**Kick-off: greenhouse crop gantry robot**

Our crop research group needs a gantry robot that straddles a bench of young lettuce, runs along it on floor rails, and waters or sprays the plants. We'll build ten a year in our own workshop for our trial houses. Experimenters will add instruments and change settings, so everything must be reachable with ordinary tools.

**Site.** Benches are 5.3 m wide with their tops 375 mm above a concrete floor. Some trials grow on the floor instead. The bay is 7.0 m wide and has 2.5 m of headroom. The air is humid, with fertiliser mist and hosing down. Water comes through a trailing 19 mm hose at 4 to 6 bar. If the hose snags, it must let go below 250 N.

**Work**
- Treat a planted width of 4.5 m at 20 l/min or more, with the two halves of the bench switched separately and kept apart.
- Keep spray out of the aisles. Whatever closes the bench edges must be adjustable from the controller and take a 200 N sideways push at its lower edge.
- Travel at 25 m/min. The first track needs 1.7 m of travel and must extend to longer benches.
- Adjust working height over 400 mm in under 30 s, hold it without power, and keep it within 10 mm across the width.
- Carry 30 kg of instruments (300 N) at mid-span of the working tool.

**Limits**
- 24 V and 900 W, with one hour at full power from its own supply. No mains cable may trail.
- At most 400 kg, including the first track.

**Safety**
- If the tool comes down on a tray or a hand, it may press with its own weight only.
- A stop to ISO 13850 must be in reach from both aisles, at both ends of the machine.
- Wheels and drives must be guarded, and the machine must stay on its rails.

**Design reasoning**

**What the bench dictates**

The machine is wide and short. A 5.3 m bench with an aisle rail on each side gives a gauge of 5790 mm, and the carriages leave about 5650 mm between them. I estimate 271 kg for the gantry and 47 kg for the rails. I size the drives and rails for 330 kg moving, payload included. The bridge with cabinets, lifts, boom and payload is about 210 kg, or 2.1 kN.

The obvious bridge is one big tube. A 100 x 100 x 4 aluminium box under 2.1 kN at mid-span sags PL³/48EI = 44 mm. Four 50 x 3 tubes at 350 mm centres use about the same metal (4 x 443 mm²), but put it 175 mm from the middle, and they sag about 2 mm. So the bridge is a 5500 mm truss of 6061, braced with 25 x 2 tube. Chord force is 2060 x 5500 / 4 / 350 / 2 = 4.0 kN, only 9 MPa. Steel chords would add about 49 kg. The 300 mm between the chords also houses two cabinets, each 260 mm wide. Each chord is spliced once on a turned spigot. The ends carry bought conical couplers with taper pins, so the 10 mm end plates come off without cutting.

**Keeping 5.8 m of machine square**

One motor with a cross shaft would keep both sides in step. At axle height, 280 mm, that shaft would pass through the bench. Over the truss it would need a chain drop at each end. I drive each carriage separately and measure the skew instead.

Each carriage has two grooved steel wheels, 150 mm at the tread, on 48.3 mm pipe. The rear wheel is driven by a 200 W motor through a 20:1 worm and a 15:38 chain, 50.7:1 in all. 3000 rpm gives 59 rpm at the wheel, or 28 m/min. Torque is 0.64 x 50.7 x 0.73, or about 23.5 N m, so the two wheels push 2 x 23.5 / 0.075 = 627 N. Rolling at 3% takes 97 N, 0.5 m/s² takes 165 N, and a hose about to part takes 200 N: 462 N together. But the hose pulls outside the left rail, so the left wheel takes about 211 N for it and half of the rest: 342 N, or 26 N m, which is above the rating while it accelerates. Steady travel needs 19 N m. The drive's 47 N m peak would put about 19 N m through a gearbox rated at 12, so the driver's current is limited to 13 A. The motor takes 11 A at its rating, so the wheel gets at most 23.5 x 13 / 11 = 27.8 N m, and the gearbox about 11 N m.

Grip is the weak point. The driven wheels carry half the weight, about 1.6 kN. On wet zinc at a friction of 0.2 that gives only 320 N, or 160 N a wheel, so a snagged hose can make the left one slip. A pole ring on each undriven wheel therefore measures true travel, and slip or 10 mm of skew stops both drives.

The pipe has feet every metre under a plain section. A 1 kN wheel at mid-span gives 250 N m / 4797 mm³ = 52 MPa. Track grows by 2 m sections on spigots. Folded skirts close the carriage sides and hook under the pipe, so a wheel can rise about 4 mm of its 18 mm flange. Polyurethane buffers end the track.

**A boom that lifts but doesn't press**

Ropes would solve the pressing problem at once, since they can't push. But with the boom low they hang about 0.7 m, and a sudden stop from 25 m/min would swing it v√(L/g) = 110 mm. I want rigid rods, so the softness must come from elsewhere.

Two fixed columns pass through the truss, 2900 mm apart. In each, a Tr16x4 screw moves a 30 x 6 hollow rod through a plain bush. At 300 rpm it runs 20 mm/s. Force is 2π x 3 N m x 0.33 / 4 mm, or about 1.5 kN. Half of an 80 kg laden boom needs 390 N. At that efficiency the screw holds without power.

Motor, bearing block and screw aren't bolted to the column. The block's 85 mm spigot slides in it. When the boom lands, the screw climbs its own nut, the block rises, and only weight bears on the obstacle: the boom's, and about 4 kg of drive at each lift. A reed switch then stops the motor. Two screws in closed grooves end this float at 50 mm, with 35 mm of spigot still engaged. Past that a lift could push, but only if the landing switch and the encoder's watch had both failed, or the motor driver that both act through.

The boom is 75 x 50 x 2 steel tube, 5400 mm long. With 300 N in the middle it sags about 2 mm, and an end frame of roughly 10 kg pulls each tip down about 4 mm. Aluminium of that section would droop about 12 mm at the tips, more than the 10 mm allowed. A boom caught at one end while fully down is the hard case for the rods. I estimate 620 N m against 860 at yield, still to be tested.

**Edges, middle and water**

A folded steel flap hangs from each boom end frame and a small blade from the middle. Each is swung by a 600 N linear actuator with a self-locking screw. A 200 N push at the flap's lower edge, 140 mm below its hinge, is 28 N m. At the shortest lever, 59 mm, that asks 475 N. The flap actuators have 50 mm of stroke instead of 75, so they run out before a flap meets its carriage.

Twenty nozzles at 254 mm pitch give 20 x 1.2 = 24 l/min at 3 bar. Each half has its own manifold and solenoid valve. The regulator is set to 3.5 bar for an estimated 0.5 bar of loss. A tow arm outside the left rail pulls the hose through a swivel and a coupling that parts at 200 N.

**Ten a year**

That volume pays for no tooling. Tubes are sawn, and the truss braces are coped on the mill. Plates are laser-cut, with folds where a box or skirt needs them. Wheels, axles and spacers are turned, and only the lift heads, blocks, rod eyes and guides are milled from the solid. Aluminium is TIG welded, steel MIG welded. Welding distorts, so the axle holes are drilled in line once the carriage is welded, and each axle's head floats in the outer plate. The boom, its arm, end frames and flap tubes have drain holes, and the rails are galvanised. Motors, gearboxes, screws, actuators, valves and plastic boxes are bought.

**Power and leads**

Each cabinet holds a 24 V, 25 Ah battery, and one lockable switch cuts both. A 14 mm link joins the cabinets, and leads lie along the chords and in two rear ducts. Two slack loops feed the boom. Four stop buttons and a radio stop act through a two-channel relay on two contactors in series in each cabinet.

**Putting it together**

The bridge is fitted out on trestles: cabinets, prewired trays, boxes, then the bench-built lifts. Two dowels line up each carriage, but it could tip off them, so a hoist holds it until it's bolted. The gantry is slung onto the rails, the skirts go on, and the boom is pinned last. For service, a hatch on the aisle side opens each drive, and the brake release works from outside. Truss leads enter the main box by glands, so removing that box means unwiring it.

**Check against the brief**

- Bench and bay: met. The flaps, swung in, leave about 5.39 m for the 5.3 m bench. Width is 6.23 m of the 7.0 m with the tow arm; height is 2.26 m of the 2.5 m with a lift fully floated.
- Planted width and flow: met by layout, with outer nozzles 4.83 m apart and 24 l/min rated. Pressure at the nozzles is to be tested.
- Halves kept apart: switching met. A blade 100 mm long in the direction of travel, centred under the boom, would end 1 mm short of the nozzles' line, and the sprays would meet behind it. This one is 160 mm long and set back, so it reaches 110 - 51 = 59 mm past that line. Whether that is enough, and the drift, are to be tested.
- Aisle spray: to be tested. The controller can swing each flap over 33 degrees, so adjustment is met. The 200 N push on the flap is met at the actuator, with 475 of its 600 N.
- Travel: speed met, 28 m/min for the 25 asked. On wet rails the controller starts at 0.2 m/s²: the left wheel then pushes 82 N of its 160 N, which leaves about 75 N for the hose. The 1.7 m is met on the first track. The limit sensors trip 240 mm before each buffer, so end sections of 600 mm would leave only 1490 mm; these are 720 mm long and leave 2210 - 480 = 1730 mm.
- Height: met on the full stroke, 440 mm from the upper switch to the lower stop in 22 s, held unpowered. Over a 375 mm bench the lower switch leaves 130 mm of it, so the 400 mm is missed there. Lifts 270 mm higher would reach 2.53 m, above the headroom: is 130 mm enough for the buyer? The 10 mm is to be tested; structure uses more than half.
- Payload: strength met, 300 x 2900 / 4 / 9,900 mm³ = 22 MPa in the boom, whose steel yields at 235. The instruments hang under the centre arm, on a welded plate with holes for four M8 bolts. That is 122 mm in front of the boom's middle, and bends each lift rod by 300 x 0.122 / 2 = 18 N m.
- Hose release: met, 200 N at the coupling, below the 250 N allowed. On wet rails the left wheel may slip first, which stops the drives.
- Power: travel, lifts and control draw about 37 A, or 890 W. All four actuators would add 6 A, and starting peaks reach 13 + 12 = 25 A a side, so the controller starts travel and lifts in turn, both sides of each together, and moves the actuators only while the lifts stand, which saves 12 A. It also lowers the drivers' current limits to hold the total at 900 W: in watts, not amperes, since a full battery gives about 27 V. With these settings the limit is met.
- Running time: met, 1200 Wh / 900 W = 80 minutes, with no mains cable. The hour holds until the batteries have lost a quarter of their capacity.
- Mass: met on the 318 kg estimate. That may be 40 kg low, which would make 358 of the 400 kg; to be weighed.
- Landing: nothing pushes within the float, but the two drives add about 8 kg to the boom's own weight, a small miss. Past the float, the faults above remain. A light spring must carry each drive's weight, and a second switch on each lift must open the contactors before the float ends; freeing the boom afterwards has to be worked out.
- Stops: buttons at all four corners; ISO 13850 validation to be done.
- Guarding and staying on the rails: skirts and nip guards fitted. Each carriage's front plate comes down to its nip guard; ending 330 mm above the floor, it would leave the front wheel bare over 70 mm. Finger reach to the chain and gearbox is to be tested. By layout the wheels stay on, since the skirts stop them at 4 mm of their 18 mm flanges; whether the skirts are strong enough if the machine runs into its buffers and tips has to be worked out.
- Access with ordinary tools: to be tested.
- Wet air: the outdoor motors, actuators, lamps and stop buttons are IP65 or better. Plain reed switches carry no rating, so these are bought sealed to IP67. The control board is lacquered, with its terminals masked. The cabinets' lid keepers need a hose test. Chains, sprockets, pinions and lead screws are bare steel, and the wheel bearings are open 6205s: before release, the chain drives must change to rust-proof parts and the bearings to sealed ones, and the screws' protection has to be worked out.

**Not yet safe to lower onto a hand**

The springs under the lift drives, the second landing switches and the way to free the boom aren't in the model that follows. All of them must be in before its release.

design.py (build123d, millimetres) builds the pieces and their assembly, and ends with product, the parts list, where each made piece names the folder of its shop programs. Its other words: bodies: what moves as one, the first standing still; joins: how the copies of a body hold; joints: a tree, each at 0 in the pose drawn; stops: copies that meet at the end of a range; loops: pins that close a linkage; couples: gears, screws, belts and cables; cables: drawn only; order: each copy with the way it comes from, and how far; show: about six seconds of the product at work; yearly: how many are made in a year; spec: the ratings, loads, sizes and flows of such a product; drives: what moves each axis; tools: tool points with their payload. Part 1 of 5:

FILE: design.py
"""Greenhouse gantry robot: a truss bridge on two rail carriages, with a spray boom on two screw lifts.
x runs across the bench, y along it, z up."""

import functools
import math

from build123d import *


# ---------------------------------------------------------------- sizes: truss
TRUSS_L, TRUSS_Z, CHORD_PITCH = 5500, 1310, 350
CHORD_D, CHORD_WALL = 50, 3
FACE_Y = CHORD_PITCH / 2
TOP_Z, LOW_Z = TRUSS_Z + FACE_Y, TRUSS_Z - FACE_Y
BRACE_D, BRACE_WALL, BRACE_ANGLE = 25, 2, 45
BAY, BAYS = 375, 14
SPLICE_X = -3 * BAY
SOCKET_L, SPLICE_COLLAR, BEAD_D = 45, 16, 52
PLUG_D, PLUG_L, SOCKET_PLUG = 43.7, 60, 15  # spigots inside the chords
CONE_D, CONE_TIP, CONE_L, CONE_TAP = 35, 28, 40, 17  # conical truss coupler
TAPER_AT, TAPER_HEAD, TAPER_TIP = 27, 12, 10  # its pin
CHORD_END = TRUSS_L / 2 - SOCKET_L
SHORT_L, LONG_L = CHORD_END + SPLICE_X - SPLICE_COLLAR / 2, CHORD_END - SPLICE_X - SPLICE_COLLAR / 2
SHORT_X, LONG_X = SHORT_L / 2 - CHORD_END, CHORD_END - LONG_L / 2
END_RUNG_X, SPLICE_RUNG = 2655, 110
SEAT, SEAT_WALL, SEAT_HOLE_Y = 30, 2, 70  # square rungs under cabinets and radio box
CRUSH_D, CRUSH_L = 12, 30  # sleeves that carry the bolts' pull through these rungs
PLATE, PLATE_T, PLATE_R = 400, 10, 25
FRAME_BOLTS = [(-85, 0), (85, 0), (0, 135), (0, -135)]
FRAME_DOWELS, DOWEL_D, DOWEL_HOLE, DOWEL_L = [(-60, -100), (60, 100)], 10, 10.2, 24  # the carriages hang on these until they are bolted
BUMPER_Y, BUMPER_L, BUMPER_H = -105, 100, 25
AERIAL_X, AERIAL_D, AERIAL_H = -1070, 25, 142
LAMP_XS, LAMP_L, LAMP_W, LAMP_H, LAMP_FIX = (-1885, -750, 750, 1885), 90, 30, 12, 70

# ---------------------------------------------------------------- sizes: carriages and end frames
GAUGE = 5790
CAR_L, CAR_W, CAR_T = 1070, 120, 5
CAR_TOP, CAR_LOW = 660, 220
CAR_IN = CAR_W / 2 - CAR_T
LEG, LEG_WALL, LEG_Y = 50, 3, 190
BEAM_W, BEAM_H, BEAM_L, BEAM_TOP, CAP_T = 75, 50, 450, 1052, 3
POST_Y, POST_TOP = 125, TRUSS_Z + PLATE / 2
BRACKET_H, BRACKET_DZ = 120, 140
FRAME_PLATE_W, FRAME_PLATE_H, FRAME_PLATE_T = 312, 412, 6
BRACKET_L = GAUGE / 2 - LEG / 2 - TRUSS_L / 2 - PLATE_T - FRAME_PLATE_T
GUSSET_L, GUSSET_H, GUSSET_T = 70, 130, 6
HEADLAMP_Z, HEADLAMP_L, HEADLAMP_W, HEADLAMP_FIX = 552, 105, 48, 88
STOP_Y, STOP_BOX, STOP_BOX_H, STOP_FIX, STOP_SOCKET = 475, 72, 44, 54, 20
GROMMET_Y, GROMMET_HOLE, GROMMET_BORE, LEAD_HOLE, HUB_FIX = 120, 40, 32, 12, 110  # cable ways, and the sensor hub under the top
HUB_PORTS, HUB_TRUNK = [(x, y) for y in (-32, -4) for x in (-10, 10)], (0, 30)
TOP_RIB_H = 60  # ribs under the legs' walls
FINGER_GAP, NIP_GAP, NIP_Z = 6, 1, 255  # end plates come this near the rail, and the nip guard this near the wheel's outline
SKIRT_TOP, SKIRT_R, KEEPER_X, KEEPER_Z = 255, 8, 17, 160  # each skirt's lip reaches under the pipe, and lets a wheel rise 4 of its flange's 18
SKIRT_SCREWS = [(s * y, 232) for s in (-1, 1) for y in (130, 380, 500)]
SENSOR_X, SENSOR_Y, SENSOR_Z, SENSOR_L, SENSOR_GAP = 38, 310, 146, 58, 2.5
HATCH_Y, HATCH_Z, HATCH_L, HATCH_H, HATCH_LAP = 130, 445, 420, 310, 30  # way to the drive and the hub, on each carriage's outer side
BULKHEAD_Y = HATCH_Y - HATCH_L / 2 - HATCH_LAP
COVER_SCREWS = [(HATCH_Y + i * (HATCH_L + HATCH_LAP) / 2, HATCH_Z + k * (HATCH_H + HATCH_LAP) / 2) for i in (-1, 0, 1) for k in (-1, 1)]

# ---------------------------------------------------------------- sizes: wheels and travel drive
AXLE_Y, AXLE_Z, AXLE_D, AXLE_TAP, AXLE_DRILL = 435, 280, 24.99, 26, 34  # 25 g6
AXLE_HOLES, AXLE_HEAD = (25, 32), 31.9  # the tip is bolted to the inner side; the head floats in the outer one, whatever the welded width
AXLE_TIP, AXLE_END, TOMMY_D, AXLE_WASHER = CAR_W / 2 - 1, CAR_W / 2 + 12, 6, (40, 13, 8)
WHEEL_D, TREAD_D, WHEEL_W, GROOVE_R = 186, 150, 72, 32
BOSS_D, BOSS_Z, PILOT_D, SPROCKET_PCD = 96, 42, 62, 80
WHEEL_BEARING = (25, 52, 15)  # 6205
BEARING_SEAT, BEARING_RELIEF, BEARING_OUT, SHOULDER_D = 51.98, 53, 32, 45  # the seats are N7
SPACER_D, SPACER_BORE = 32, 25.2
END_SPACER_L, MID_SPACER_L = CAR_IN - BEARING_OUT, 2 * (BEARING_OUT - WHEEL_BEARING[2])
PITCH, ROLLER, TOOTH_T, LINKS, PINION_N, SPROCKET_N = 9.525, 6.35, 5.3, 80, 15, 38  # chain 06B-1
CHAIN_X, CHAIN_RISE = BOSS_Z + TOOTH_T / 2, 25
WORM_RATIO, WORM_OFFSET, REDUCER_W, REDUCER_FACE, REDUCER_FIX = 20, 30, 56, 63, 46  # worm reducer size 030
OUTPUT_D, KEY_AT, MOTOR_FIX, MOTOR_PILOT, BRAKE_AT, RELEASE_D, RELEASE_L = 14, 6.5, 49.5, 50, 130, 8, 110
PACKER_W, PACKER_H, PACKER_T, PACKER_STUDS, TENSION = 76, 168, 6, (50, 144), 8  # the reducer slides on four studs to tension the chain
READER_Z, READER_FIX = AXLE_Z + BOSS_D / 2 + 7, 20  # reads a pole ring on the undriven wheel

# ---------------------------------------------------------------- sizes: rails
RAIL_D, RAIL_WALL, RAIL_L, END_RAIL_L = 48.3, 3.2, 2000, 720  # lengths from joint to joint; they leave 1730 between the limit sensors
RAIL_COLLAR, RAIL_PLUG_D, RAIL_PLUG_L, RAIL_PLUG_BORE = 4, 41.4, 35, 25
RAIL_GIVE = 0.035  # the pipe flattens this much under a wheel
RAIL_Z = AXLE_Z - TREAD_D / 2 - RAIL_D / 2 + RAIL_GIVE
FOOT_W, FOOT_L, FOOT_T, FOOT_R, ANCHOR_X, ANCHOR_OUT = 100, 75, 6, 8, 30, 50
FOOT_KNEE, FOOT_NECK, FOOT_NECK_Z, FOOT_BOLTS = 60, 24, 140, [(-22, 45), (22, 45)]  # the neck passes between the skirts' lips
STOP_IN, STOP_H, BUFFER_Z, BUFFER_D, BUFFER_H, BUFFER_STUD = RAIL_L / 2 + END_RAIL_L, 430, 385, 80, 80, 35
STOP_FOOT, RIB_H = 160, 360  # an overrun at full speed puts 17 J into each buffer: about 45 of stroke, and 1 kN
TRAVEL = STOP_IN - BUFFER_H - CAR_L / 2
FLAG_L, FLAG_W, FLAG_T, FLAG_EARLY = 300, 50, 3, 240  # a flag is seen from this far before the buffer to the end of its stroke; braking takes 110 on a dry rail, and up to 240 on a wet one
FLAG_Y, FLAG_Z = TRAVEL + SENSOR_Y - FLAG_EARLY + FLAG_L / 2, SENSOR_Z - SENSOR_GAP
SWEEP_LOW = KEEPER_Z + 3

# ---------------------------------------------------------------- sizes: lifts
LIFT_X, COLUMN, COLUMN_WALL, COLUMN_R = 1450, 50, 3, 4
HEAD_LOW, HEAD_W, HEAD_H, HEAD_SPIGOT, HEAD_FLANGE, HEAD_FLANGE_H = 965, 56, 60, 40, 62, 20
COLUMN_LOW, COLUMN_TOP = HEAD_LOW + HEAD_H, 1945
SPIGOT_W, SPIGOT_R, SPIGOT_SCREW = 43.6, 3, 10
ROD_D, ROD_WALL, ROD_LOW, ROD_L, ROD_TAP, ROD_CLEAR = 30, 6, 820, 895, 22, 31  # yields at 860 N m; a boom caught at its end, fully down, asks 620
BUSH_D, BUSH_L, BUSH_FLANGE, BUSH_LIP, WIPER_D, WIPER_H = 34, 24, 42, 2, 38, 5
STOP_TUBE_D, STOP_TUBE_WALL = 40, 2  # ends the stroke
# Block, motor and screw float on the column: a boom that lands bears with its own weight, and the block rises. Two screws in its spigot's grooves end the float.
BLOCK_W, BLOCK_H, BLOCK_FLOOR, BLOCK_WAY, BLOCK_SPIGOT, BLOCK_SPIGOT_W, FLOAT = 62, 75, 5, 24, 85, 43.4, 50
FLOAT_SCREW_D, FLOAT_GROOVE_W, FLOAT_GROOVE_DEPTH = 6, 8, 5.5
FLOAT_GROOVE_DROP = SPIGOT_SCREW + (FLOAT + FLOAT_SCREW_D - FLOAT_GROOVE_W) / 2  # the groove's middle, under the block's shoulder
LIFT_BEARING, LIFT_PILOT = (10, 30, 9), 32  # 7200 B, and the motor's pilot
BLOCK_SEAT = 2 * LIFT_BEARING[2] - 0.5
SLEEVE_D, SLEEVE_BORE, SLEEVE_L = 31.8, 26, 48.8  # 0.2 short of the motor's pilot, so that the flange seats
SCREW_D, LEAD, JOURNAL, SCREW_TANG = 16, 4, 34, 8  # Tr16x4
NUT_FLATS, NUT_L, NUT_NOSE, NOSE_D, NOSE_PITCH = 32, 24, 30, 26, 1.5
GUIDE_W, GUIDE_T, GUIDE_CHEEK, GUIDE_SLOT, GUIDE_BORE, MAGNET_HOLE = 43.6, 12, 10, NUT_FLATS + 0.2, NOSE_D + 0.2, 6.1
PIVOT_D, EYE_BORE = 16, 16.1  # sleeve on the boom's bolt
EYE_W, EYE_D, EYE_TOP, PIN_Z, EYE_BOLT_Z, EYE_LIP, EYE_LIP_H, EYE_BLEND = 40, 49, 865, 788, 854, 50, 22, 12
LIFT_UP, LIFT_DOWN = HEAD_LOW - EYE_TOP, 350
UPPER_LIMIT, LOWER_LIMIT = LIFT_UP - 10, -40  # the lower switch is set to the site's bench: here it stops the blade 25 above it
LANDING_DROP, LIFT_BOX_Z = 20, 1868  # the landing switch and the lift's junction box
BEARER_W, BEARER_H, BEARER_WALL, BEARER_L, U_SPAN = 50, 40, 5, 440, 58
STRAP_T, STRAP_R, STRAP_L, STRAP_FIX, STRAP_GAP = 3, 4, 124, 92, 0.5
BEARER_DZ = FACE_Y + (CHORD_D + BEARER_H) / 2
COLUMN_LUG = 30  # hangs the column on its bearers
WIRE_FIX, WIRE_Z, WIRE_OUT = 42, 1005, 75
WIRE_EYE_W, WIRE_EYE_UP = 16, 12

# ---------------------------------------------------------------- sizes: boom
BOOM_L, BOOM_H, BOOM_W, BOOM_WALL, BOOM_R, BOOM_TOP = 5400, 75, 50, 2, 4, 755
BOOM_Z, BOOM_LOW = BOOM_TOP - BOOM_H / 2, BOOM_TOP - BOOM_H
SIDE_L, SIDE_H, ARM_L, DRAIN = 690, 225, 195, 6
SIDE_X, SIDE_LOW = BOOM_L / 2 + BOOM_W / 2, BOOM_TOP - SIDE_H
HANGER_W, HANGER_T, WASHER_D, WASHER_T = 50, 5, 62, 4
LUG_T, LUG_W, LUG_GAP, HINGE_DROP, ANCHOR_DROP, PIN_D, PIN_HOLE = 6, 24, 1, 15, 30, 8, 8.1
FLAP_X, FLAP_W, FLAP_L, FLAP_TILT, FLAP_HINGE_Y = 2730, 660, 140, 15, 250
BLADE_W, BLADE_L, BLADE_TILT = 160, 215, 21
BLADE_HINGE_Y, HINGE_PAD_W, HINGE_PAD_L = 35, 30, 100  # the blade starts level with the pad's front edge, and reaches back past the nozzles
MOUNT_W, MOUNT_L, MOUNT_FIX = 140, 120, (100, 80)  # instruments hang under the centre arm on four M8 bolts
SHEET_T, SHEET_R, SHEET_OFF, LIP, EYE_R = 2, 2, 14, 28, 11
FLAP_PIN, BLADE_PIN = (-72, -16), (-12, -109)
FLAP_TUBE, FLAP_TUBE_R, FLAP_TUBE_DROP = 30, 3, 41  # takes the lever's torque to the ribs
FLAP_ANCHOR_X, BLADE_ANCHOR_X = 2535, 210
ACT_SHUT, ACT_STROKE, FLAP_STROKE, ACT_ROD, ACT_SLOT, PIN_GRIP = 185, 75, 50, 20, 6.6, 20.8
NOZZLES, NOZZLE_PITCH, NOZZLE_HOLE = 20, 254, 8
PIPE_D, PIPE_WALL, PIPE_FROM, PIPE_TO, PIPE_Z = 25, 1.5, 55, 2560, 712
PAD_W, PAD_H, PAD_T, CLAMP_XS = 30, 54, 8, (250, 1000, 1750, 2500)
CLAMP_L, CLAMP_D, CLAMP_FIX, CLAMP_PLATE = 48, 36, 33, 3  # DIN 3015-1, group 3
PIPE_Y = BOOM_W / 2 + PAD_T + CLAMP_D / 2
BOOM_BOX, BOOM_BOX_Y, BOOM_BOX_FIX = (150, 120, 105), -160, 70
JUNCTION_X, JUNCTION_FIX = 2500, 130
BOOM_LEAD_D, BOOM_LEAD_Y, BOOM_LEAD_UP, CLIP_XS = 10, -8, 5.5, (600, 950, 1300, 1650, 2000)

# ---------------------------------------------------------------- sizes: cabinets and boxes
CAB_X, CAB_L, CAB_W, CAB_H, CAB_FLOOR_T, CAB_FIX_X = 2260, 760, 260, 395, 3, 280
CAB_Z = LOW_Z + SEAT / 2
CAB_PORT_Y, CAB_GLAND_Z, CAB_PORT_Z, GLAND_HOLE, LARGE_HOLE = 60, 60, 230, 20.2, 25.2
ISOLATOR_AT, ISOLATOR_HOLE = (300, 140), 22.3  # in the left cabinet's rear wall
LID_GRIP_AT, LID_GRIP = (160, -100), (75, 30, 14)
LID_H, LID_GAP, SEAL_T, SEAL_SET, SEAL_W = 30, 4, 6, 4, 14  # the foam is squeezed by a third
LATCH_ZS, KEEPER_DROP, STUD_L = (300, 330), 17, 10  # the latches sit on weld studs, so that no hole passes the wall
BONDED_T = 1  # a bonded seal closes each screw hole in a floor or back wall
TRAY_L, TRAY_W, TRAY_T, TRAY_LIFT = 700, 230, 6, 10 + BONDED_T  # trays and all that they carry
BATTERY, BATTERY_X, BATTERY_POLE, BATTERY_FIX = (260, 166, 130), -140, (100, 55), (284, 60)
DIN_XS, DIN_L, DIN_FIX = (70, 185), 190, 170
MODULES = {"Breaker": (36, 75), "Contactor": (45, 85), "Power terminals": (48, 48), "Fuses": (60, 65), "Terminals": (115, 55), "Safety relay": (45, 95)}  # width, height
POWER_ROW, CONTROL_ROW, PANEL_ROW = ("Breaker", "Contactor", "Contactor", "Power terminals"), ("Fuses", "Terminals"), ("Safety relay", "Terminals")
DRIVER_X, DRIVER_FIX, TRAVEL_DRIVER_H, LIFT_DRIVER_H, LIFT_DRIVER_AT = 290, 112, 34, 26, (64, 20)
MAIN_BOX, VALVE_BOX, METER_BOX, RADIO_BOX = (290, 390, 140), (490, 390, 150), (175, 175, 120), (270, 180, 50)  # the meter box's ports lie in front of the braces, and its lid's skirt in front of their grommets
BOX_WALL, BOX_RAIL_X, BOX_FIX_Z, BOX_RAIL_W, BOX_RAIL_T, RADIO_X = 3, 110, 140, 30, 5, 100
BOX_Y = FACE_Y + CHORD_D / 2 + BOX_RAIL_T
LID_SCREW_IN = 9
METER_Z, METER_FIX, METER_PAD = 1270, 120, (150, 190)
METER_PORT, VALVE_PORT = (-30, 70), (-105, 95)  # height on the box, and distance from its back
PORT_IN, TAIL_NECK, TAIL_HOLE, UNIT_FOOT = 12, 35, 44, 4  # the ports lie inside, and the tails pass grommets; meter and valves stand on the boxes' screws
PANEL, PANEL_T, PANEL_BOSS = (260, 360), 4, 5
BOARD, BOARD_T, BOARD_FIX, BOARD_AT = (160, 100), 1.6, (150, 90), (-18, -105)
BOARD_POSTS = [(9, -33), (9, 33)]  # the middle posts carry the push of a screwdriver
MOUTH_OUT, MOUTH_UP = 5, 5  # where a wire enters a terminal
BOARD_PLUGS = {  # the middle of each screw terminal
    **{name: (18 * k - 54, -43) for k, name in enumerate(("left flap", "right flap", "blade", "inlet valve"))},
    "sections": (27, -43), "reference": (47, -43), "lamps": (62, -43),
    **{name: (x, 43) for name, x in (("supply", -56), ("switched", -40), ("computer", -24), ("left height", -3), ("right height", 18), ("meter", 42))},
}
COMPUTER_FIX, COMPUTER_AT, PANEL_DIN_Y, STANDOFF_L = (49, 58), (96, -72), 115, 12
DUCT_FROM, DUCT_TO, DUCT_H, DUCT_W, DUCT_T, DUCT_Z = 290, 1840, 75, 35, 1.5, 1190
DUCT_PITCH, DUCT_SLOT, DUCT_ROW, DUCT_FIX = 50, (18, 6), 20, 1150

# ---------------------------------------------------------------- sizes: mast and water inlet
HOSE_D, HOSE_Y, HOSE_Z, HOSE_TIE_XS = 28, -138, 1177, (-1320, -930, -560)  # the hose lies on the front bottom chord
MAST_X, MAST_W, MAST_D, MAST_LOW, MAST_TOP = -2880, 60, 40, 450, 1100
MAST_Y = CAR_L / 2 + MAST_D / 2
STEM_X, STEM_Z, STEM_SQUARE, VALVE_ARM, VALVE_FIX = -2810, 965, 9, 35, 36  # ISO 5211 F03 pad
VALVE_ANCHOR, VALVE_LEVER_Y = (-2785, 750), CAR_L / 2 + 12
FILTER_Z, FILTER_FIX, WATER_OFF = 620, (45, 80), 40
TOW_L, TOW_Z, TOW_W = 340, 480, 60  # the arm tows the site's hose outside the rail
TOW_X, TOW_REACH = MAST_X - MAST_W / 2 - TOW_L + TOW_W / 2, MAST_D + WATER_OFF
G34_D, G34_PITCH, WATERWAY, G34_SEAL = 26.44, 1.814, 15, (34.9, 26.5, 2.5)  # G3/4 pipe thread, and its bonded seal
G1_D, G1_PITCH, SWIVEL_SHANK = 33.25, 2.309, 24
PORT_DEPTH, HOSE_WASHER = 18, (24, WATERWAY, 2.5)  # the swivel's tail seals on a G3/4 flat washer on the port's floor, squeezed by a fifth

LEAD_IN, SUNK_HEAD = 0.5, 13.44  # the head of ISO 10642 M6
PILOT = {3.5: 2.7, 4.2: 3.3}  # holes for tapping screws
X, Y, Z = Vector(1, 0, 0), Vector(0, 1, 0), Vector(0, 0, 1)
SIDES = (-1, 1)
BASE = (Align.CENTER, Align.CENTER, Align.MIN)
CUT = Mode.SUBTRACT


def chain_layout():
    """Pitch radii, the slant of the runs, and the centre distance at which the chain closes."""
    r1, r2 = (PITCH / 2 / math.sin(math.pi / n) for n in (PINION_N, SPROCKET_N))
    centres = PITCH * LINKS / 4
    for _ in range(20):
        slant = math.asin((r1 - r2) / centres)
        centres = PITCH * (LINKS - PINION_N * (0.5 + slant / math.pi) - SPROCKET_N * (0.5 - slant / math.pi)) / 2 / math.cos(slant)
    return r1, r2, slant, centres


CHAIN_C = chain_layout()[3]
DRIVE_Y = AXLE_Y - CHAIN_C * math.cos(math.radians(CHAIN_RISE))
DRIVE_Z = AXLE_Z + CHAIN_C * math.sin(math.radians(CHAIN_RISE))
DRIVE_X = PACKER_T + REDUCER_W / 2 - CAR_IN
BRAKE_Y, BRAKE_Z = DRIVE_Y - REDUCER_FACE - BRAKE_AT, DRIVE_Z + WORM_OFFSET


# ---------------------------------------------------------------- features
def at(origin, z=Z, x=None):
    """A place: the piece's origin, and where its z and x point."""
    return Plane(origin, x_dir=x, z_dir=z).location


def grid(dx, dy):
    return [(sx * dx / 2, sy * dy / 2) for sx in SIDES for sy in SIDES]


def round_bar(d, start, way, length, mode=Mode.ADD):
    with Locations(at(start, way)):
        Cylinder(d / 2, length, align=BASE, mode=mode)


def drill(d, start, way, depth):
    round_bar(d, start, way, depth, CUT)


def disc(d, z0, z1, mode=Mode.ADD):
    round_bar(d, (0, 0, z0), Z, z1 - z0, mode)


def seat(d, start, way, depth):
    """A bore with a lead-in at its mouth."""
    drill(d, start, way, depth)
    with Locations(at(start, way)):
        Cone(d / 2 + LEAD_IN, d / 2, LEAD_IN, align=BASE, mode=CUT)


def countersunk(d, start, way, depth):
    """A hole for an M6 countersunk screw."""
    drill(d, start, way, depth)
    with Locations(at(start, way)):
        Cone(SUNK_HEAD / 2, d / 2, (SUNK_HEAD - d) / 2, align=BASE, mode=CUT)


def slab(w, h, z0, z1, r=0, centre=(0, 0), mode=Mode.ADD):
    with BuildSketch(Plane.XY.offset(z0)) as section:
        with Locations(centre):
            RectangleRounded(w, h, r) if r else Rectangle(w, h)
    extrude(section.sketch, amount=z1 - z0, mode=mode)


def hexagon(flats, z0, z1, mode=Mode.ADD):
    with BuildSketch(Plane.XY.offset(z0)) as section:
        RegularPolygon(flats / 2, 6, major_radius=False)
    extrude(section.sketch, amount=z1 - z0, mode=mode)


def holes(d, points):
    """Round holes in the sketch that is being drawn."""
    with Locations(*points):
        Circle(d / 2, mode=CUT)


def box_tube(w, h, wall, length, r=0):
    """Rectangular tube along z, about the origin."""
    slab(w, h, -length / 2, length / 2, r)
    slab(w - 2 * wall, h - 2 * wall, -length / 2, length / 2, max(r - wall, 0), mode=CUT)


def round_tube(d, wall, length):
    """Round tube along z, about the origin."""
    Cylinder(d / 2, length)
    Cylinder(d / 2 - wall, length, mode=CUT)


def turned(profile):
    """Revolves (radius, z) points about z."""
    with BuildSketch(Plane.XZ) as section:
        Polygon(*profile, align=None)
    revolve(section.sketch, Axis.Z)


def folded(points, t, r):
    """The section of a sheet folded at right angles along a centre line, with inside radius r."""
    line = [Vector(p) for p in points]
    ways = [(b - a).normalized() for a, b in zip(line, line[1:])]
    lefts = [Z.cross(w) * t / 2 for w in ways]
    shifts = [lefts[0], *(a + b for a, b in zip(lefts, lefts[1:])), lefts[-1]]
    with BuildSketch() as section:
        with BuildLine():
            Polyline([p + s for p, s in zip(line, shifts)] + [p - s for p, s in zip(line, shifts)][::-1], close=True)
        make_face()
        for corner, shift, a, b in zip(line[1:], shifts[1:], ways, ways[1:]):
            inward = shift * a.cross(b).Z
            fillet(section.vertices().sort_by_distance(corner + inward)[0], r)
            fillet(section.vertices().sort_by_distance(corner - inward)[0], r + t)
    return section.sketch


# ---------------------------------------------------------------- made pieces: truss
def chord(length, lamps=()):
    with BuildPart() as part:
        round_tube(CHORD_D, CHORD_WALL, length)
        for z in lamps:
            for s in SIDES:
                drill(PILOT[3.5], (0, -CHORD_D / 2, z + s * LAMP_FIX / 2), Y, 2 * CHORD_WALL)
    return part.part


def make_short_chord():
    return chord(SHORT_L)


def make_long_chord():
    return chord(LONG_L)


def make_short_lamp_chord():
    return chord(SHORT_L, [x - SHORT_X for x in LAMP_XS if x < SPLICE_X])


def make_long_lamp_chord():
    return chord(LONG_L, [x - LONG_X for x in LAMP_XS if x > SPLICE_X])


def cope(angle):
    """Saddles both ends of a tube along z to chords that cross it at this angle."""
    span = CHORD_PITCH / math.sin(math.radians(angle))
    for s in SIDES:
        with Locations(Location((0, 0, s * span / 2), (0, angle, 0))):
            Cylinder(CHORD_D / 2, 4 * CHORD_D, mode=CUT)
            with Locations((-s * CHORD_D, 0, 0)):
                Box(2 * CHORD_D, 2 * CHORD_D, 4 * CHORD_D, mode=CUT)


def make_brace():
    with BuildPart() as part:
        round_tube(BRACE_D, BRACE_WALL, CHORD_PITCH / math.sin(math.radians(BRACE_ANGLE)))
        cope(BRACE_ANGLE)
    return part.part


def make_rung():
    with BuildPart() as part:
        round_tube(BRACE_D, BRACE_WALL, CHORD_PITCH)
        cope(90)
    return part.part


def make_seat_rung():
    with BuildPart() as part:
        box_tube(SEAT, SEAT, SEAT_WALL, CHORD_PITCH)
        cope(90)
        for s in SIDES:
            drill(6.6, (0, -SEAT / 2, s * SEAT_HOLE_Y), Y, SEAT_WALL)
            drill(CRUSH_D + 0.5, (0, SEAT / 2, s * SEAT_HOLE_Y), -Y, SEAT_WALL)
    return part.part


def make_splice_spigot():
    """Lines up two lengths of chord, which are welded to its collar before they are braced."""
    z = SPLICE_COLLAR / 2
    half = [(BEAD_D / 2, z - 1), (BEAD_D / 2 - 1, z), (PLUG_D / 2, z), (PLUG_D / 2, z + PLUG_L - 2), (PLUG_D / 2 - 2, z + PLUG_L), (0, z + PLUG_L)]
    with BuildPart() as part:
        turned([(r, -z) for r, z in half[::-1]] + half)
    return part.part


def make_truss_plate():
    with BuildPart() as part:
        with BuildSketch():
            RectangleRounded(PLATE, PLATE, PLATE_R)
            holes(13, grid(CHORD_PITCH, CHORD_PITCH) + FRAME_BOLTS)
            holes(DOWEL_D, FRAME_DOWELS)
        extrude(amount=PLATE_T)
    return part.part


def make_box_rail():
    with BuildPart() as part:
        with BuildSketch():
            RectangleRounded(BOX_RAIL_W, CHORD_PITCH + BOX_RAIL_W, 3)
            holes(5, [(0, s * BOX_FIX_Z) for s in SIDES])
        extrude(amount=BOX_RAIL_T)
    return part.part


def make_duct_tab():
    """Stands on the rear bottom chord."""
    with BuildPart() as part:
        with BuildSketch():
            with Locations((0, (LOW_Z - DUCT_Z) / 2)):
                RectangleRounded(BOX_RAIL_W, DUCT_Z - LOW_Z + BOX_RAIL_W, 3)
            holes(5, [(0, 0)])
        extrude(amount=BOX_RAIL_T)
    return part.part


def make_aerial_pad():
    """Lies on the rear top chord."""
    with BuildPart() as part:
        with BuildSketch():
            with Locations((0, -BOX_RAIL_W / 2)):
                RectangleRounded(BOX_RAIL_W, 2 * BOX_RAIL_W, 3)
            holes(5, [(0, 0)])
        extrude(amount=BOX_RAIL_T)
    return part.part


def make_cable_duct():
    length, edge = DUCT_TO - DUCT_FROM, (DUCT_H - DUCT_T) / 2
    count = round(length / DUCT_PITCH)
    with BuildPart() as part:
        extrude(folded([(-edge, DUCT_W), (-edge, DUCT_T / 2), (edge, DUCT_T / 2), (edge, DUCT_W)], DUCT_T, SHEET_R), amount=length / 2, dir=Z, both=True)
        with BuildSketch(Plane.XZ) as slots:
            with GridLocations(2 * DUCT_ROW, DUCT_PITCH, 2, count):
                SlotOverall(*DUCT_SLOT, rotation=90)
            with GridLocations(0, DUCT_PITCH, 1, count - 1):
                Circle(2.75)
        extrude(slots.sketch, amount=-DUCT_T, mode=CUT)
    return part.part


# ---------------------------------------------------------------- made pieces: carriage and end frame
def carriage_side(drive):
    """x along the rail, y up from the floor. The drive's side faces the bench, and the other, with the hatch, the aisle."""
    with BuildPart() as part:
        with BuildSketch() as outline:
            with Locations((0, (CAR_TOP + CAR_LOW) / 2)):
                Rectangle(CAR_L, CAR_TOP - CAR_LOW)
            fillet(outline.vertices().group_by(Axis.Y)[0], 5)
            holes(AXLE_HOLES[not drive], [(s * AXLE_Y, AXLE_Z) for s in SIDES])
            holes(6, SKIRT_SCREWS)
            if drive:
                holes(6, [(DRIVE_Y + y, DRIVE_Z + z) for y, z in grid(*PACKER_STUDS)])
            else:
                with Locations((HATCH_Y, HATCH_Z)):
                    RectangleRounded(HATCH_L, HATCH_H, 25, mode=CUT)
                holes(5, COVER_SCREWS)
                holes(4.5, [(s * READER_FIX / 2 - AXLE_Y, READER_Z) for s in SIDES])
        extrude(amount=CAR_T)
    return part.part


def make_carriage_side():
    return carriage_side(False)


def make_drive_side():
    return carriage_side(True)


def make_carriage_top():
    with BuildPart() as part:
        with BuildSketch():
            Rectangle(2 * CAR_IN, CAR_L)
            holes(GROMMET_HOLE, [(0, GROMMET_Y)])
            holes(LEAD_HOLE, [(0, s * LEG_Y) for s in SIDES])  # drains of the legs
            holes(4, [(0, s * HUB_FIX / 2) for s in SIDES] + [(k * STOP_FIX / 2, s * STOP_Y + k * STOP_FIX / 2) for s in SIDES for k in SIDES])
        extrude(amount=CAR_T)
    return part.part


def make_top_rib():
    """Carries a leg's wall across to the sides."""
    with BuildPart() as part:
        slab(2 * CAR_IN, TOP_RIB_H, 0, CAR_T)
    return part.part


def carriage_end(low, top, way=0, lamp=False):
    """y up from the floor; way is the hole for leads."""
    with BuildPart() as part:
        with BuildSketch():
            with Locations((0, (top + low) / 2)):
                Rectangle(2 * CAR_IN, top - low)
            if low == SWEEP_LOW:
                with Locations((0, RAIL_Z - RAIL_D / 2)):
                    SlotCenterToCenter(RAIL_D, RAIL_D + 2 * FINGER_GAP, rotation=90, mode=CUT)
            if way:
                holes(way, [(0, HEADLAMP_Z)])
            if lamp:
                holes(4, [(0, HEADLAMP_Z + s * HEADLAMP_FIX / 2) for s in SIDES])
        extrude(amount=CAR_T)
    return part.part


def make_carriage_front():
    """Comes down to the nip guard, so that the wheel is shut in."""
    return carriage_end(NIP_Z + CAR_T, CAR_TOP - CAR_T, LEAD_HOLE, lamp=True)


def make_carriage_back():
    return carriage_end(SWEEP_LOW, CAR_TOP - CAR_T)


def make_rail_sweeper():
    return carriage_end(SWEEP_LOW, NIP_Z)


def make_nip_guard():
    """Lies on the sweeper and follows the wheel's section, so that nothing is drawn in. The origin is the wheel's axis."""
    back, front = WHEEL_D / 2 + NIP_GAP, CAR_L / 2 - AXLE_Y
    with BuildPart() as part:
        with BuildSketch():
            with Locations((0, -TREAD_D / 2 - GROOVE_R)):
                Circle(GROOVE_R - NIP_GAP)
            with Locations((0, -front)):
                Rectangle(2 * CAR_IN, CAR_W, align=(Align.CENTER, Align.MAX), mode=CUT)
                Rectangle(2 * CAR_IN, front - back, align=(Align.CENTER, Align.MIN))
        extrude(amount=CAR_T)
    return part.part


def make_bulkhead():
    """Shuts the drive's bay at the front, down to the skirts' lips."""
    return carriage_end(SWEEP_LOW, CAR_TOP - CAR_T, way=GROMMET_HOLE)


def make_drive_cover():
    """Closes the hatch."""
    with BuildPart() as part:
        with BuildSketch():
            with Locations((HATCH_Y, HATCH_Z)):
                RectangleRounded(HATCH_L + 2 * HATCH_LAP, HATCH_H + 2 * HATCH_LAP, 10)
            holes(5.5, COVER_SCREWS)
            with Locations((BRAKE_Y, BRAKE_Z)):
                SlotOverall(40, RELEASE_D + 2, mode=CUT)
        extrude(amount=SHEET_T)
    return part.part


def make_skirt():
    """Shuts the carriage's side down to the rail, hooks under the pipe, and holds a limit sensor."""
    x, z = (CAR_W + CAR_T) / 2, KEEPER_Z - CAR_T / 2
    with BuildPart() as part:
        extrude(Plane.XZ * folded([(x, SKIRT_TOP), (x, z), (KEEPER_X, z)], CAR_T, SKIRT_R), amount=CAR_L / 2, both=True)
        for y, height in SKIRT_SCREWS:
            drill(6.6, (CAR_W / 2, y, height), X, CAR_T)
        drill(12.2, (SENSOR_X, SENSOR_Y, KEEPER_Z), -Z, CAR_T)
    return part.part


def make_leg():
    with BuildPart() as part:
        box_tube(LEG, LEG, LEG_WALL, BEAM_TOP - BEAM_H - CAR_TOP)
    return part.part


def make_frame_beam():
    with BuildPart() as part:
        box_tube(BEAM_W, BEAM_H, LEG_WALL, BEAM_L - 2 * CAP_T)
        drill(DRAIN, (0, -BEAM_H / 2, 0), Y, LEG_WALL)
    return part.part


def make_beam_cap():
    with BuildPart() as part:
        slab(BEAM_W, BEAM_H, 0, CAP_T)
    return part.part


def make_post():
    with BuildPart() as part:
        box_tube(LEG, LEG, LEG_WALL, POST_TOP - BEAM_TOP)
    return part.part


def make_post_bracket():
    with BuildPart() as part:
        box_tube(LEG, BRACKET_H, LEG_WALL, BRACKET_L)
        drill(DRAIN, (0, -BRACKET_H / 2, 0), Y, LEG_WALL)
    return part.part


def make_gusset():
    with BuildPart() as part:
        with BuildSketch():
            Polygon((8, 0), (GUSSET_L, 0), (GUSSET_L, 6), (6, GUSSET_H), (0, GUSSET_H), (0, 8), align=None)
        extrude(amount=GUSSET_T)
    return part.part


def make_frame_plate():
    with BuildPart() as part:
        with BuildSketch():
            RectangleRounded(FRAME_PLATE_W, FRAME_PLATE_H, 4)
            holes(13, FRAME_BOLTS)
            holes(DOWEL_HOLE, FRAME_DOWELS)
        extrude(amount=FRAME_PLATE_T)
    return part.part


# ---------------------------------------------------------------- made pieces: wheels and drive
def make_wheel():
    """A bearing goes in from each side, up to the shoulder between them."""
    half, rim, nose = WHEEL_W / 2, WHEEL_D / 2, BOSS_Z + TOOTH_T
    bore, relief, shoulder = BEARING_SEAT / 2, BEARING_RELIEF / 2, MID_SPACER_L / 2
    with BuildPart() as part:
        with BuildSketch(Plane.XZ):
            Polygon((bore + 1, -half), (rim - 2, -half), (rim, 2 - half), (rim, half - 2), (rim - 2, half), (BOSS_D / 2, half), (BOSS_D / 2, BOSS_Z),
                    (PILOT_D / 2, BOSS_Z), (PILOT_D / 2, nose - 0.5), (PILOT_D / 2 - 0.5, nose), (relief + 1, nose), (relief, nose - 1), (relief, BEARING_OUT + 2), (bore, BEARING_OUT + 1),
                    (bore, shoulder), (SHOULDER_D / 2, shoulder), (SHOULDER_D / 2, -shoulder), (bore, -shoulder), (bore, 1 - half), align=None)
            with Locations((TREAD_D / 2 + GROOVE_R, 0)):
                Circle(GROOVE_R, mode=CUT)  # rides on 48.3 mm pipe
        revolve(axis=Axis.Z)
        with Locations((0, 0, BOSS_Z)), PolarLocations(SPROCKET_PCD / 2, 4):
            Hole(3, 14)
            Hole(2.5, 18)
    return part.part


def make_axle():
    """Its bolt draws the head's shoulder, both inner rings and the spacers against the inner side; a bar through the head holds it meanwhile."""
    r, head = AXLE_D / 2, AXLE_HEAD / 2
    with BuildPart() as part:
        turned([(0, -AXLE_TIP), (r - 1, -AXLE_TIP), (r, 1 - AXLE_TIP), (r, BEARING_OUT), (head - 0.5, BEARING_OUT), (head, BEARING_OUT + 0.5),
                (head, AXLE_END - 1), (head - 1, AXLE_END), (0, AXLE_END)])
        drill(12, (0, 0, -AXLE_TIP), Z, AXLE_TAP)
        drill(10.2, (0, 0, -AXLE_TIP), Z, AXLE_DRILL)
        drill(TOMMY_D, (-head, 0, AXLE_END - TOMMY_D), X, AXLE_HEAD)
    return part.part


def make_axle_washer():
    """Thick enough to bridge the axle's hole without coning."""
    return ring(*AXLE_WASHER)


def sleeve(d, bore, length):
    with BuildPart() as part:
        turned([(bore / 2, 0), (d / 2 - 0.5, 0), (d / 2, 0.5), (d / 2, length - 0.5), (d / 2 - 0.5, length), (bore / 2, length)])
    return part.part


def make_end_spacer():
    return sleeve(SPACER_D, SPACER_BORE, END_SPACER_L)


def make_mid_spacer():
    return sleeve(SPACER_D, SPACER_BORE, MID_SPACER_L)


def make_packer():
    """Carries the reducer, and slides on the drive side's studs."""
    with BuildPart() as part:
        with BuildSketch():
            RectangleRounded(PACKER_W, PACKER_H, 8)
            with GridLocations(*PACKER_STUDS, 2, 2):
                SlotCenterToCenter(TENSION, 6.6, mode=CUT)
        extrude(amount=PACKER_T)
        for x, y in grid(REDUCER_FIX, REDUCER_FIX):
            countersunk(6.6, (x, y, 0), Z, PACKER_T)
    return part.part


# ---------------------------------------------------------------- made pieces: rails
def make_rail():
    """A plain section; the track takes as many as the bench is long."""
    with BuildPart() as part:
        round_tube(RAIL_D, RAIL_WALL, RAIL_L - RAIL_COLLAR)
    return part.part


def make_end_rail():
    with BuildPart() as part:
        round_tube(RAIL_D, RAIL_WALL, END_RAIL_L - RAIL_COLLAR / 2)
    return part.part


def make_rail_spigot():
    """Lines up two sections; its collar is part of the running face."""
    z, r = RAIL_COLLAR / 2, RAIL_PLUG_D / 2
    half = [(RAIL_D / 2, z), (r, z), (r, z + RAIL_PLUG_L - 2), (r - 2, z + RAIL_PLUG_L), (RAIL_PLUG_BORE / 2, z + RAIL_PLUG_L)]
    with BuildPart() as part:
        turned([(r, -z) for r, z in half[::-1]] + half)
    return part.part


def rail_stand(height, foot):
    """An angle on the floor: its upright rises along y, its foot runs along x."""
    extrude(folded([(FOOT_T / 2, height), (FOOT_T / 2, FOOT_T / 2), (foot, FOOT_T / 2)], FOOT_T, FOOT_R), amount=FOOT_W / 2, dir=Z, both=True)
    for s in SIDES:
        drill(13, (ANCHOR_OUT, 0, s * ANCHOR_X), Y, FOOT_T)  # for the site's M12 floor anchors


def make_rail_foot():
    """At a joint, two are bolted back to back."""
    top = RAIL_Z - 20
    with BuildPart() as part:
        rail_stand(top, FOOT_L)
        drill(RAIL_D, (0, RAIL_Z, 0), X, FOOT_T)
        for z, y in FOOT_BOLTS:
            drill(11, (0, y, z), X, FOOT_T)
        with BuildSketch(Plane.YZ):
            for s in SIDES:
                Polygon(*[(FOOT_KNEE, s * FOOT_W / 2), (top, s * FOOT_W / 2), (top, s * FOOT_NECK / 2), (FOOT_NECK_Z, s * FOOT_NECK / 2)][::s], align=None)
        extrude(amount=FOOT_T, mode=CUT)
    return part.part


def make_rail_stop():
    with BuildPart() as part:
        rail_stand(STOP_H, STOP_FOOT)
        drill(25, (0, RAIL_Z, 0), X, FOOT_T)  # vents the pipe in the zinc bath
        drill(13, (0, BUFFER_Z, 0), X, FOOT_T)
    return part.part


def make_stop_rib():
    toe, heel = STOP_FOOT - 8, FOOT_T + FOOT_R + 2
    with BuildPart() as part:
        with BuildSketch():
            Polygon((heel, FOOT_T), (toe, FOOT_T), (toe, heel), (heel, RIB_H), (FOOT_T, RIB_H), (FOOT_T, heel), align=None)
        extrude(amount=FOOT_T)
    return part.part


def make_rail_flag():
    """Hangs under the pipe and reaches out under one skirt; y is up from the floor."""
    level = FLAG_Z - FLAG_T / 2
    with BuildPart() as part:
        extrude(folded([(0, RAIL_Z - RAIL_D / 2), (0, level), (FLAG_W, level)], FLAG_T, FLAG_T), amount=FLAG_L / 2, dir=Z, both=True)
    return part.part


# ---------------------------------------------------------------- made pieces: lift
def make_column():
    length = COLUMN_TOP - COLUMN_LOW
    with BuildPart() as part:
        box_tube(COLUMN, COLUMN, COLUMN_WALL, length, COLUMN_R)
        drill(6.4, (0, -COLUMN / 2, SPIGOT_SCREW - length / 2), Y, COLUMN)
        drill(FLOAT_SCREW_D, (-COLUMN / 2, 0, length / 2 - SPIGOT_SCREW), X, COLUMN)
    return part.part


def make_column_lug():
    with BuildPart() as part:
        slab(COLUMN_LUG, COLUMN_LUG, 0, LUG_T, 2)
    return part.part


def make_lift_head():
    top = HEAD_H + HEAD_SPIGOT
    with BuildPart() as part:
        slab(HEAD_FLANGE, HEAD_FLANGE, 0, HEAD_FLANGE_H, COLUMN_R)
        slab(HEAD_W, HEAD_W, HEAD_FLANGE_H, HEAD_H, COLUMN_R)
        slab(SPIGOT_W, SPIGOT_W, HEAD_H, top, SPIGOT_R)
        disc(ROD_CLEAR, 0, top, CUT)
        chamfer(part.faces().sort_by(Axis.Z)[-1].outer_wire().edges(), LEAD_IN)
        seat(BUSH_D, (0, 0, top), -Z, BUSH_L)
        seat(WIPER_D, (0, 0, 0), Z, WIPER_H)
        drill(6, (0, -SPIGOT_W / 2, HEAD_H + SPIGOT_SCREW), Y, SPIGOT_W)
        for s in SIDES:
            drill(4, (HEAD_W / 2, s * WIRE_FIX / 2, WIRE_Z - HEAD_LOW), -X, 10)
            drill(3.3, (HEAD_W / 2, s * WIRE_FIX / 2, WIRE_Z - HEAD_LOW), -X, 13)
    return part.part


def make_bearing_block():
    """Its spigot slides in the column and takes the motor's torque."""
    with BuildPart() as part:
        slab(BLOCK_W, BLOCK_W, 0, BLOCK_H, COLUMN_R)
        slab(BLOCK_SPIGOT_W, BLOCK_SPIGOT_W, -BLOCK_SPIGOT, 0, SPIGOT_R)
        disc(BLOCK_WAY, -BLOCK_SPIGOT, BLOCK_H, CUT)
        chamfer(part.faces().sort_by(Axis.Z)[0].outer_wire().edges(), LEAD_IN)
        seat(LIFT_PILOT, (0, 0, BLOCK_H), -Z, BLOCK_H - BLOCK_FLOOR - BLOCK_SEAT)
        disc(LIFT_BEARING[1], BLOCK_FLOOR, BLOCK_H, CUT)
        drill(MAGNET_HOLE, (0, BLOCK_SPIGOT_W / 2, -LANDING_DROP), -Y, 3)
        with BuildSketch(*[at((s * BLOCK_SPIGOT_W / 2, 0, -FLOAT_GROOVE_DROP), s * X, Z) for s in SIDES]):
            SlotCenterToCenter(FLOAT, FLOAT_GROOVE_W)
        extrude(amount=-FLOAT_GROOVE_DEPTH, mode=CUT)
        with Locations((0, 0, BLOCK_H)), GridLocations(MOTOR_FIX, MOTOR_FIX, 2, 2):
            Hole(2.5, 13)
            Hole(2.1, 17)
    return part.part


def make_bearing_sleeve():
    return sleeve(SLEEVE_D, SLEEVE_BORE, SLEEVE_L)


def make_lift_rod():
    """Ground hollow shaft."""
    with BuildPart() as part:
        round_tube(ROD_D, ROD_WALL, ROD_L)
        drill(NOSE_D, (0, 0, ROD_L / 2), -Z, ROD_TAP)
        drill(NOSE_D - NOSE_PITCH, (0, 0, ROD_L / 2), -Z, ROD_TAP + 4)
        drill(6.2, (-ROD_D / 2, 0, EYE_BOLT_Z - ROD_LOW - ROD_L / 2), X, ROD_D)
    return part.part

def make_stop_tube():
    """Stands round the rod on the bush's flange."""
    with BuildPart() as part:
        round_tube(STOP_TUBE_D, STOP_TUBE_WALL, ROD_LOW + ROD_L - LIFT_DOWN - COLUMN_LOW - HEAD_SPIGOT - BUSH_LIP)
    return part.part


def make_rod_guide():
    """Slides in the column; its cheeks hold the nut's flats, so that the nut neither turns nor unscrews from the rod."""
    with BuildPart() as part:
        slab(GUIDE_W, GUIDE_W, 0, GUIDE_T + GUIDE_CHEEK, SPIGOT_R)
        slab(GUIDE_W, GUIDE_SLOT, GUIDE_T, GUIDE_T + GUIDE_CHEEK, mode=CUT)
        disc(GUIDE_BORE, 0, GUIDE_T, CUT)
        drill(MAGNET_HOLE, (0, GUIDE_W / 2, GUIDE_T / 2), -Y, 3)
    return part.part


def rod_eye_outline():
    """A round end about the boom's pin, and a lip that blends into the sides."""
    top = EYE_TOP - PIN_Z
    blend = math.sqrt(EYE_BLEND ** 2 - (EYE_BLEND - (EYE_LIP - EYE_W) / 2) ** 2)
    with BuildSketch(mode=Mode.PRIVATE) as outline:
        with Locations((0, top)):
            Rectangle(EYE_LIP, EYE_LIP_H + blend, align=(Align.CENTER, Align.MAX))
        with Locations(*[(s * (EYE_W / 2 + EYE_BLEND), top - EYE_LIP_H - blend) for s in SIDES]):
            Circle(EYE_BLEND, mode=CUT)
        Circle(EYE_W / 2)
        Rectangle(EYE_W, top, align=(Align.CENTER, Align.MIN))
    return outline.sketch


def make_rod_eye():
    """The origin is the boom's pin."""
    with BuildPart() as part:
        extrude(Plane.XZ * rod_eye_outline(), amount=EYE_D / 2, both=True)
        seat(EYE_BORE, (0, EYE_D / 2, 0), -Y, EYE_D)
        seat(ROD_D + 0.1, (0, 0, EYE_TOP - PIN_Z), -Z, EYE_TOP - ROD_LOW)
        countersunk(6.2, (EYE_LIP / 2, 0, EYE_BOLT_Z - PIN_Z), -X, EYE_LIP / 2)
        drill(6, (0, 0, EYE_BOLT_Z - PIN_Z), -X, EYE_LIP / 2)
    return part.part


def make_lift_bearer():
    with BuildPart() as part:
        box_tube(BEARER_W, BEARER_H, BEARER_WALL, BEARER_L)
        for s in SIDES:
            drill(9, (-BEARER_W / 2, 0, s * STRAP_FIX / 2), X, BEARER_W)
            for k in SIDES:
                drill(9, (0, -BEARER_H / 2, s * FACE_Y + k * U_SPAN / 2), Y, BEARER_H)
    return part.part


def make_column_strap():
    """y runs from the bearer's face to the column's far side; the flanges stand off so that the bolts squeeze the column."""
    side, foot, crown = (COLUMN + STRAP_T) / 2, STRAP_GAP + STRAP_T / 2, COLUMN + STRAP_T / 2
    with BuildPart() as part:
        extrude(folded([(-STRAP_L / 2, foot), (-side, foot), (-side, crown), (side, crown), (side, foot), (STRAP_L / 2, foot)], STRAP_T, STRAP_R), amount=BEARER_H / 2, dir=Z, both=True)
        for s in SIDES:
            drill(9, (s * STRAP_FIX / 2, 0, 0), Y, 2 * STRAP_T)
    return part.part


# ---------------------------------------------------------------- made pieces: boom
def make_boom():
    """Along z, with y up."""
    with BuildPart() as part:
        box_tube(BOOM_W, BOOM_H, BOOM_WALL, BOOM_L, BOOM_R)
        for s in SIDES:
            drill(DRAIN, (0, -BOOM_H / 2, s * BOOM_L / 3), Y, BOOM_WALL)
            for k in SIDES:
                drill(PILOT[4.2], (0, BOOM_H / 2, s * JUNCTION_X + k * JUNCTION_FIX / 2), -Y, BOOM_WALL)
    return part.part


def mitred(length):
    """A length of the boom's tube with both ends cut at 45 degrees; its long side is +y."""
    box_tube(BOOM_W, BOOM_H, BOOM_WALL, length, BOOM_R)
    for s in SIDES:
        split(bisect_by=Plane((0, BOOM_H / 2, s * length / 2), z_dir=(0, 1, -s)))


def make_side_rail():
    with BuildPart() as part:
        mitred(SIDE_L)
    return part.part


def make_side_sill():
    """The frame's bottom rail, which drains the whole frame."""
    with BuildPart() as part:
        mitred(SIDE_L)
        for s in SIDES:
            drill(DRAIN, (0, BOOM_H / 2, s * (SIDE_L - BOOM_H) / 2), -Y, BOOM_WALL)
    return part.part


def make_side_post():
    with BuildPart() as part:
        mitred(SIDE_H)
    return part.part


def make_side_doubler():
    with BuildPart() as part:
        slab(HANGER_W, BOOM_H - 2 * BOOM_R, 0, SHEET_T, 2)
    return part.part


def make_centre_arm():
    with BuildPart() as part:
        box_tube(BOOM_W, BOOM_H, BOOM_WALL, ARM_L - SHEET_T, BOOM_R)
        drill(DRAIN, (0, -BOOM_H / 2, 0), Y, BOOM_WALL)
        for s in SIDES:
            drill(PILOT[4.2], (0, BOOM_H / 2, -BOOM_BOX_Y - (BOOM_W + ARM_L - SHEET_T) / 2 + s * BOOM_BOX_FIX / 2), -Y, BOOM_WALL)
    return part.part


def make_arm_cap():
    with BuildPart() as part:
        slab(BOOM_W, BOOM_H, 0, SHEET_T, BOOM_R)
    return part.part


def make_instrument_plate():
    """Lies under the centre arm, which drains through its middle."""
    with BuildPart() as part:
        with BuildSketch():
            RectangleRounded(MOUNT_W, MOUNT_L, 8)
            holes(9, grid(*MOUNT_FIX))
            holes(2 * DRAIN, [(0, 0)])
        extrude(amount=LUG_T)
    return part.part


def tab(width, length, t, hole):
    """A plate with a round end and a hole about the origin; it runs along +y."""
    with BuildPart() as part:
        with BuildSketch():
            Circle(width / 2)
            Rectangle(width, length, align=(Align.CENTER, Align.MIN))
            holes(hole, [(0, 0)])
        extrude(amount=t)
    return part.part


def make_boom_hanger():
    return tab(HANGER_W, PIN_Z - BOOM_LOW - BOOM_R, HANGER_T, 12.4)


def make_hinge_lug():
    return tab(LUG_W, HINGE_DROP, LUG_T, PIN_HOLE + 0.2)


def make_hinge_pad():
    """Under the boom, for the blade's two knuckles."""
    with BuildPart() as part:
        slab(HINGE_PAD_W, HINGE_PAD_L, 0, LUG_T, 3)
    return part.part


def make_wire_eye():
    """The height encoder's wire clips into it."""
    return tab(WIRE_EYE_W, WIRE_EYE_UP, SHEET_T, 6)


def make_anchor_lug():
    with BuildPart() as part:
        with BuildSketch():
            Circle(EYE_R)
            Polygon((-EYE_R, 0), (EYE_R, 0), (2 * EYE_R, ANCHOR_DROP), (-2 * EYE_R, ANCHOR_DROP), align=None)
            holes(PIN_HOLE, [(0, 0)])
        extrude(amount=LUG_T)
    return part.part


def make_clamp_pad():
    with BuildPart() as part:
        with BuildSketch():
            RectangleRounded(PAD_W, PAD_H, 3)
            holes(6, [(0, s * CLAMP_FIX / 2) for s in SIDES])
        extrude(amount=PAD_T)
    return part.part


def make_manifold():
    """The origin is on the machine's centre line; the nozzle holes face -y."""
    with BuildPart() as part:
        with Locations((0, 0, (PIPE_FROM + PIPE_TO) / 2)):
            round_tube(PIPE_D, PIPE_WALL, PIPE_TO - PIPE_FROM)
        for k in range(NOZZLES // 2):
            drill(NOZZLE_HOLE, (0, -PIPE_D / 2, (k + 0.5) * NOZZLE_PITCH), Y, PIPE_D / 2)
    return part.part


def shield(width, length):
    """Hangs along -y beside its hinge, which is the z axis, and ends in a lip."""
    x = SHEET_OFF + SHEET_T / 2
    with BuildPart() as part:
        extrude(folded([(x, -4), (x, -length), (x - LIP, -length)], SHEET_T, SHEET_R), amount=width / 2, dir=Z, both=True)
    return part.part


def make_flap():
    return shield(FLAP_W, FLAP_L)


def make_blade():
    return shield(BLADE_W, BLADE_L)


def make_flap_tube():
    with BuildPart() as part:
        box_tube(FLAP_TUBE, FLAP_TUBE, SHEET_T, 2 * FLAP_HINGE_Y - LUG_T, FLAP_TUBE_R)
        drill(DRAIN, (0, -FLAP_TUBE / 2, 0), Y, SHEET_T)
    return part.part
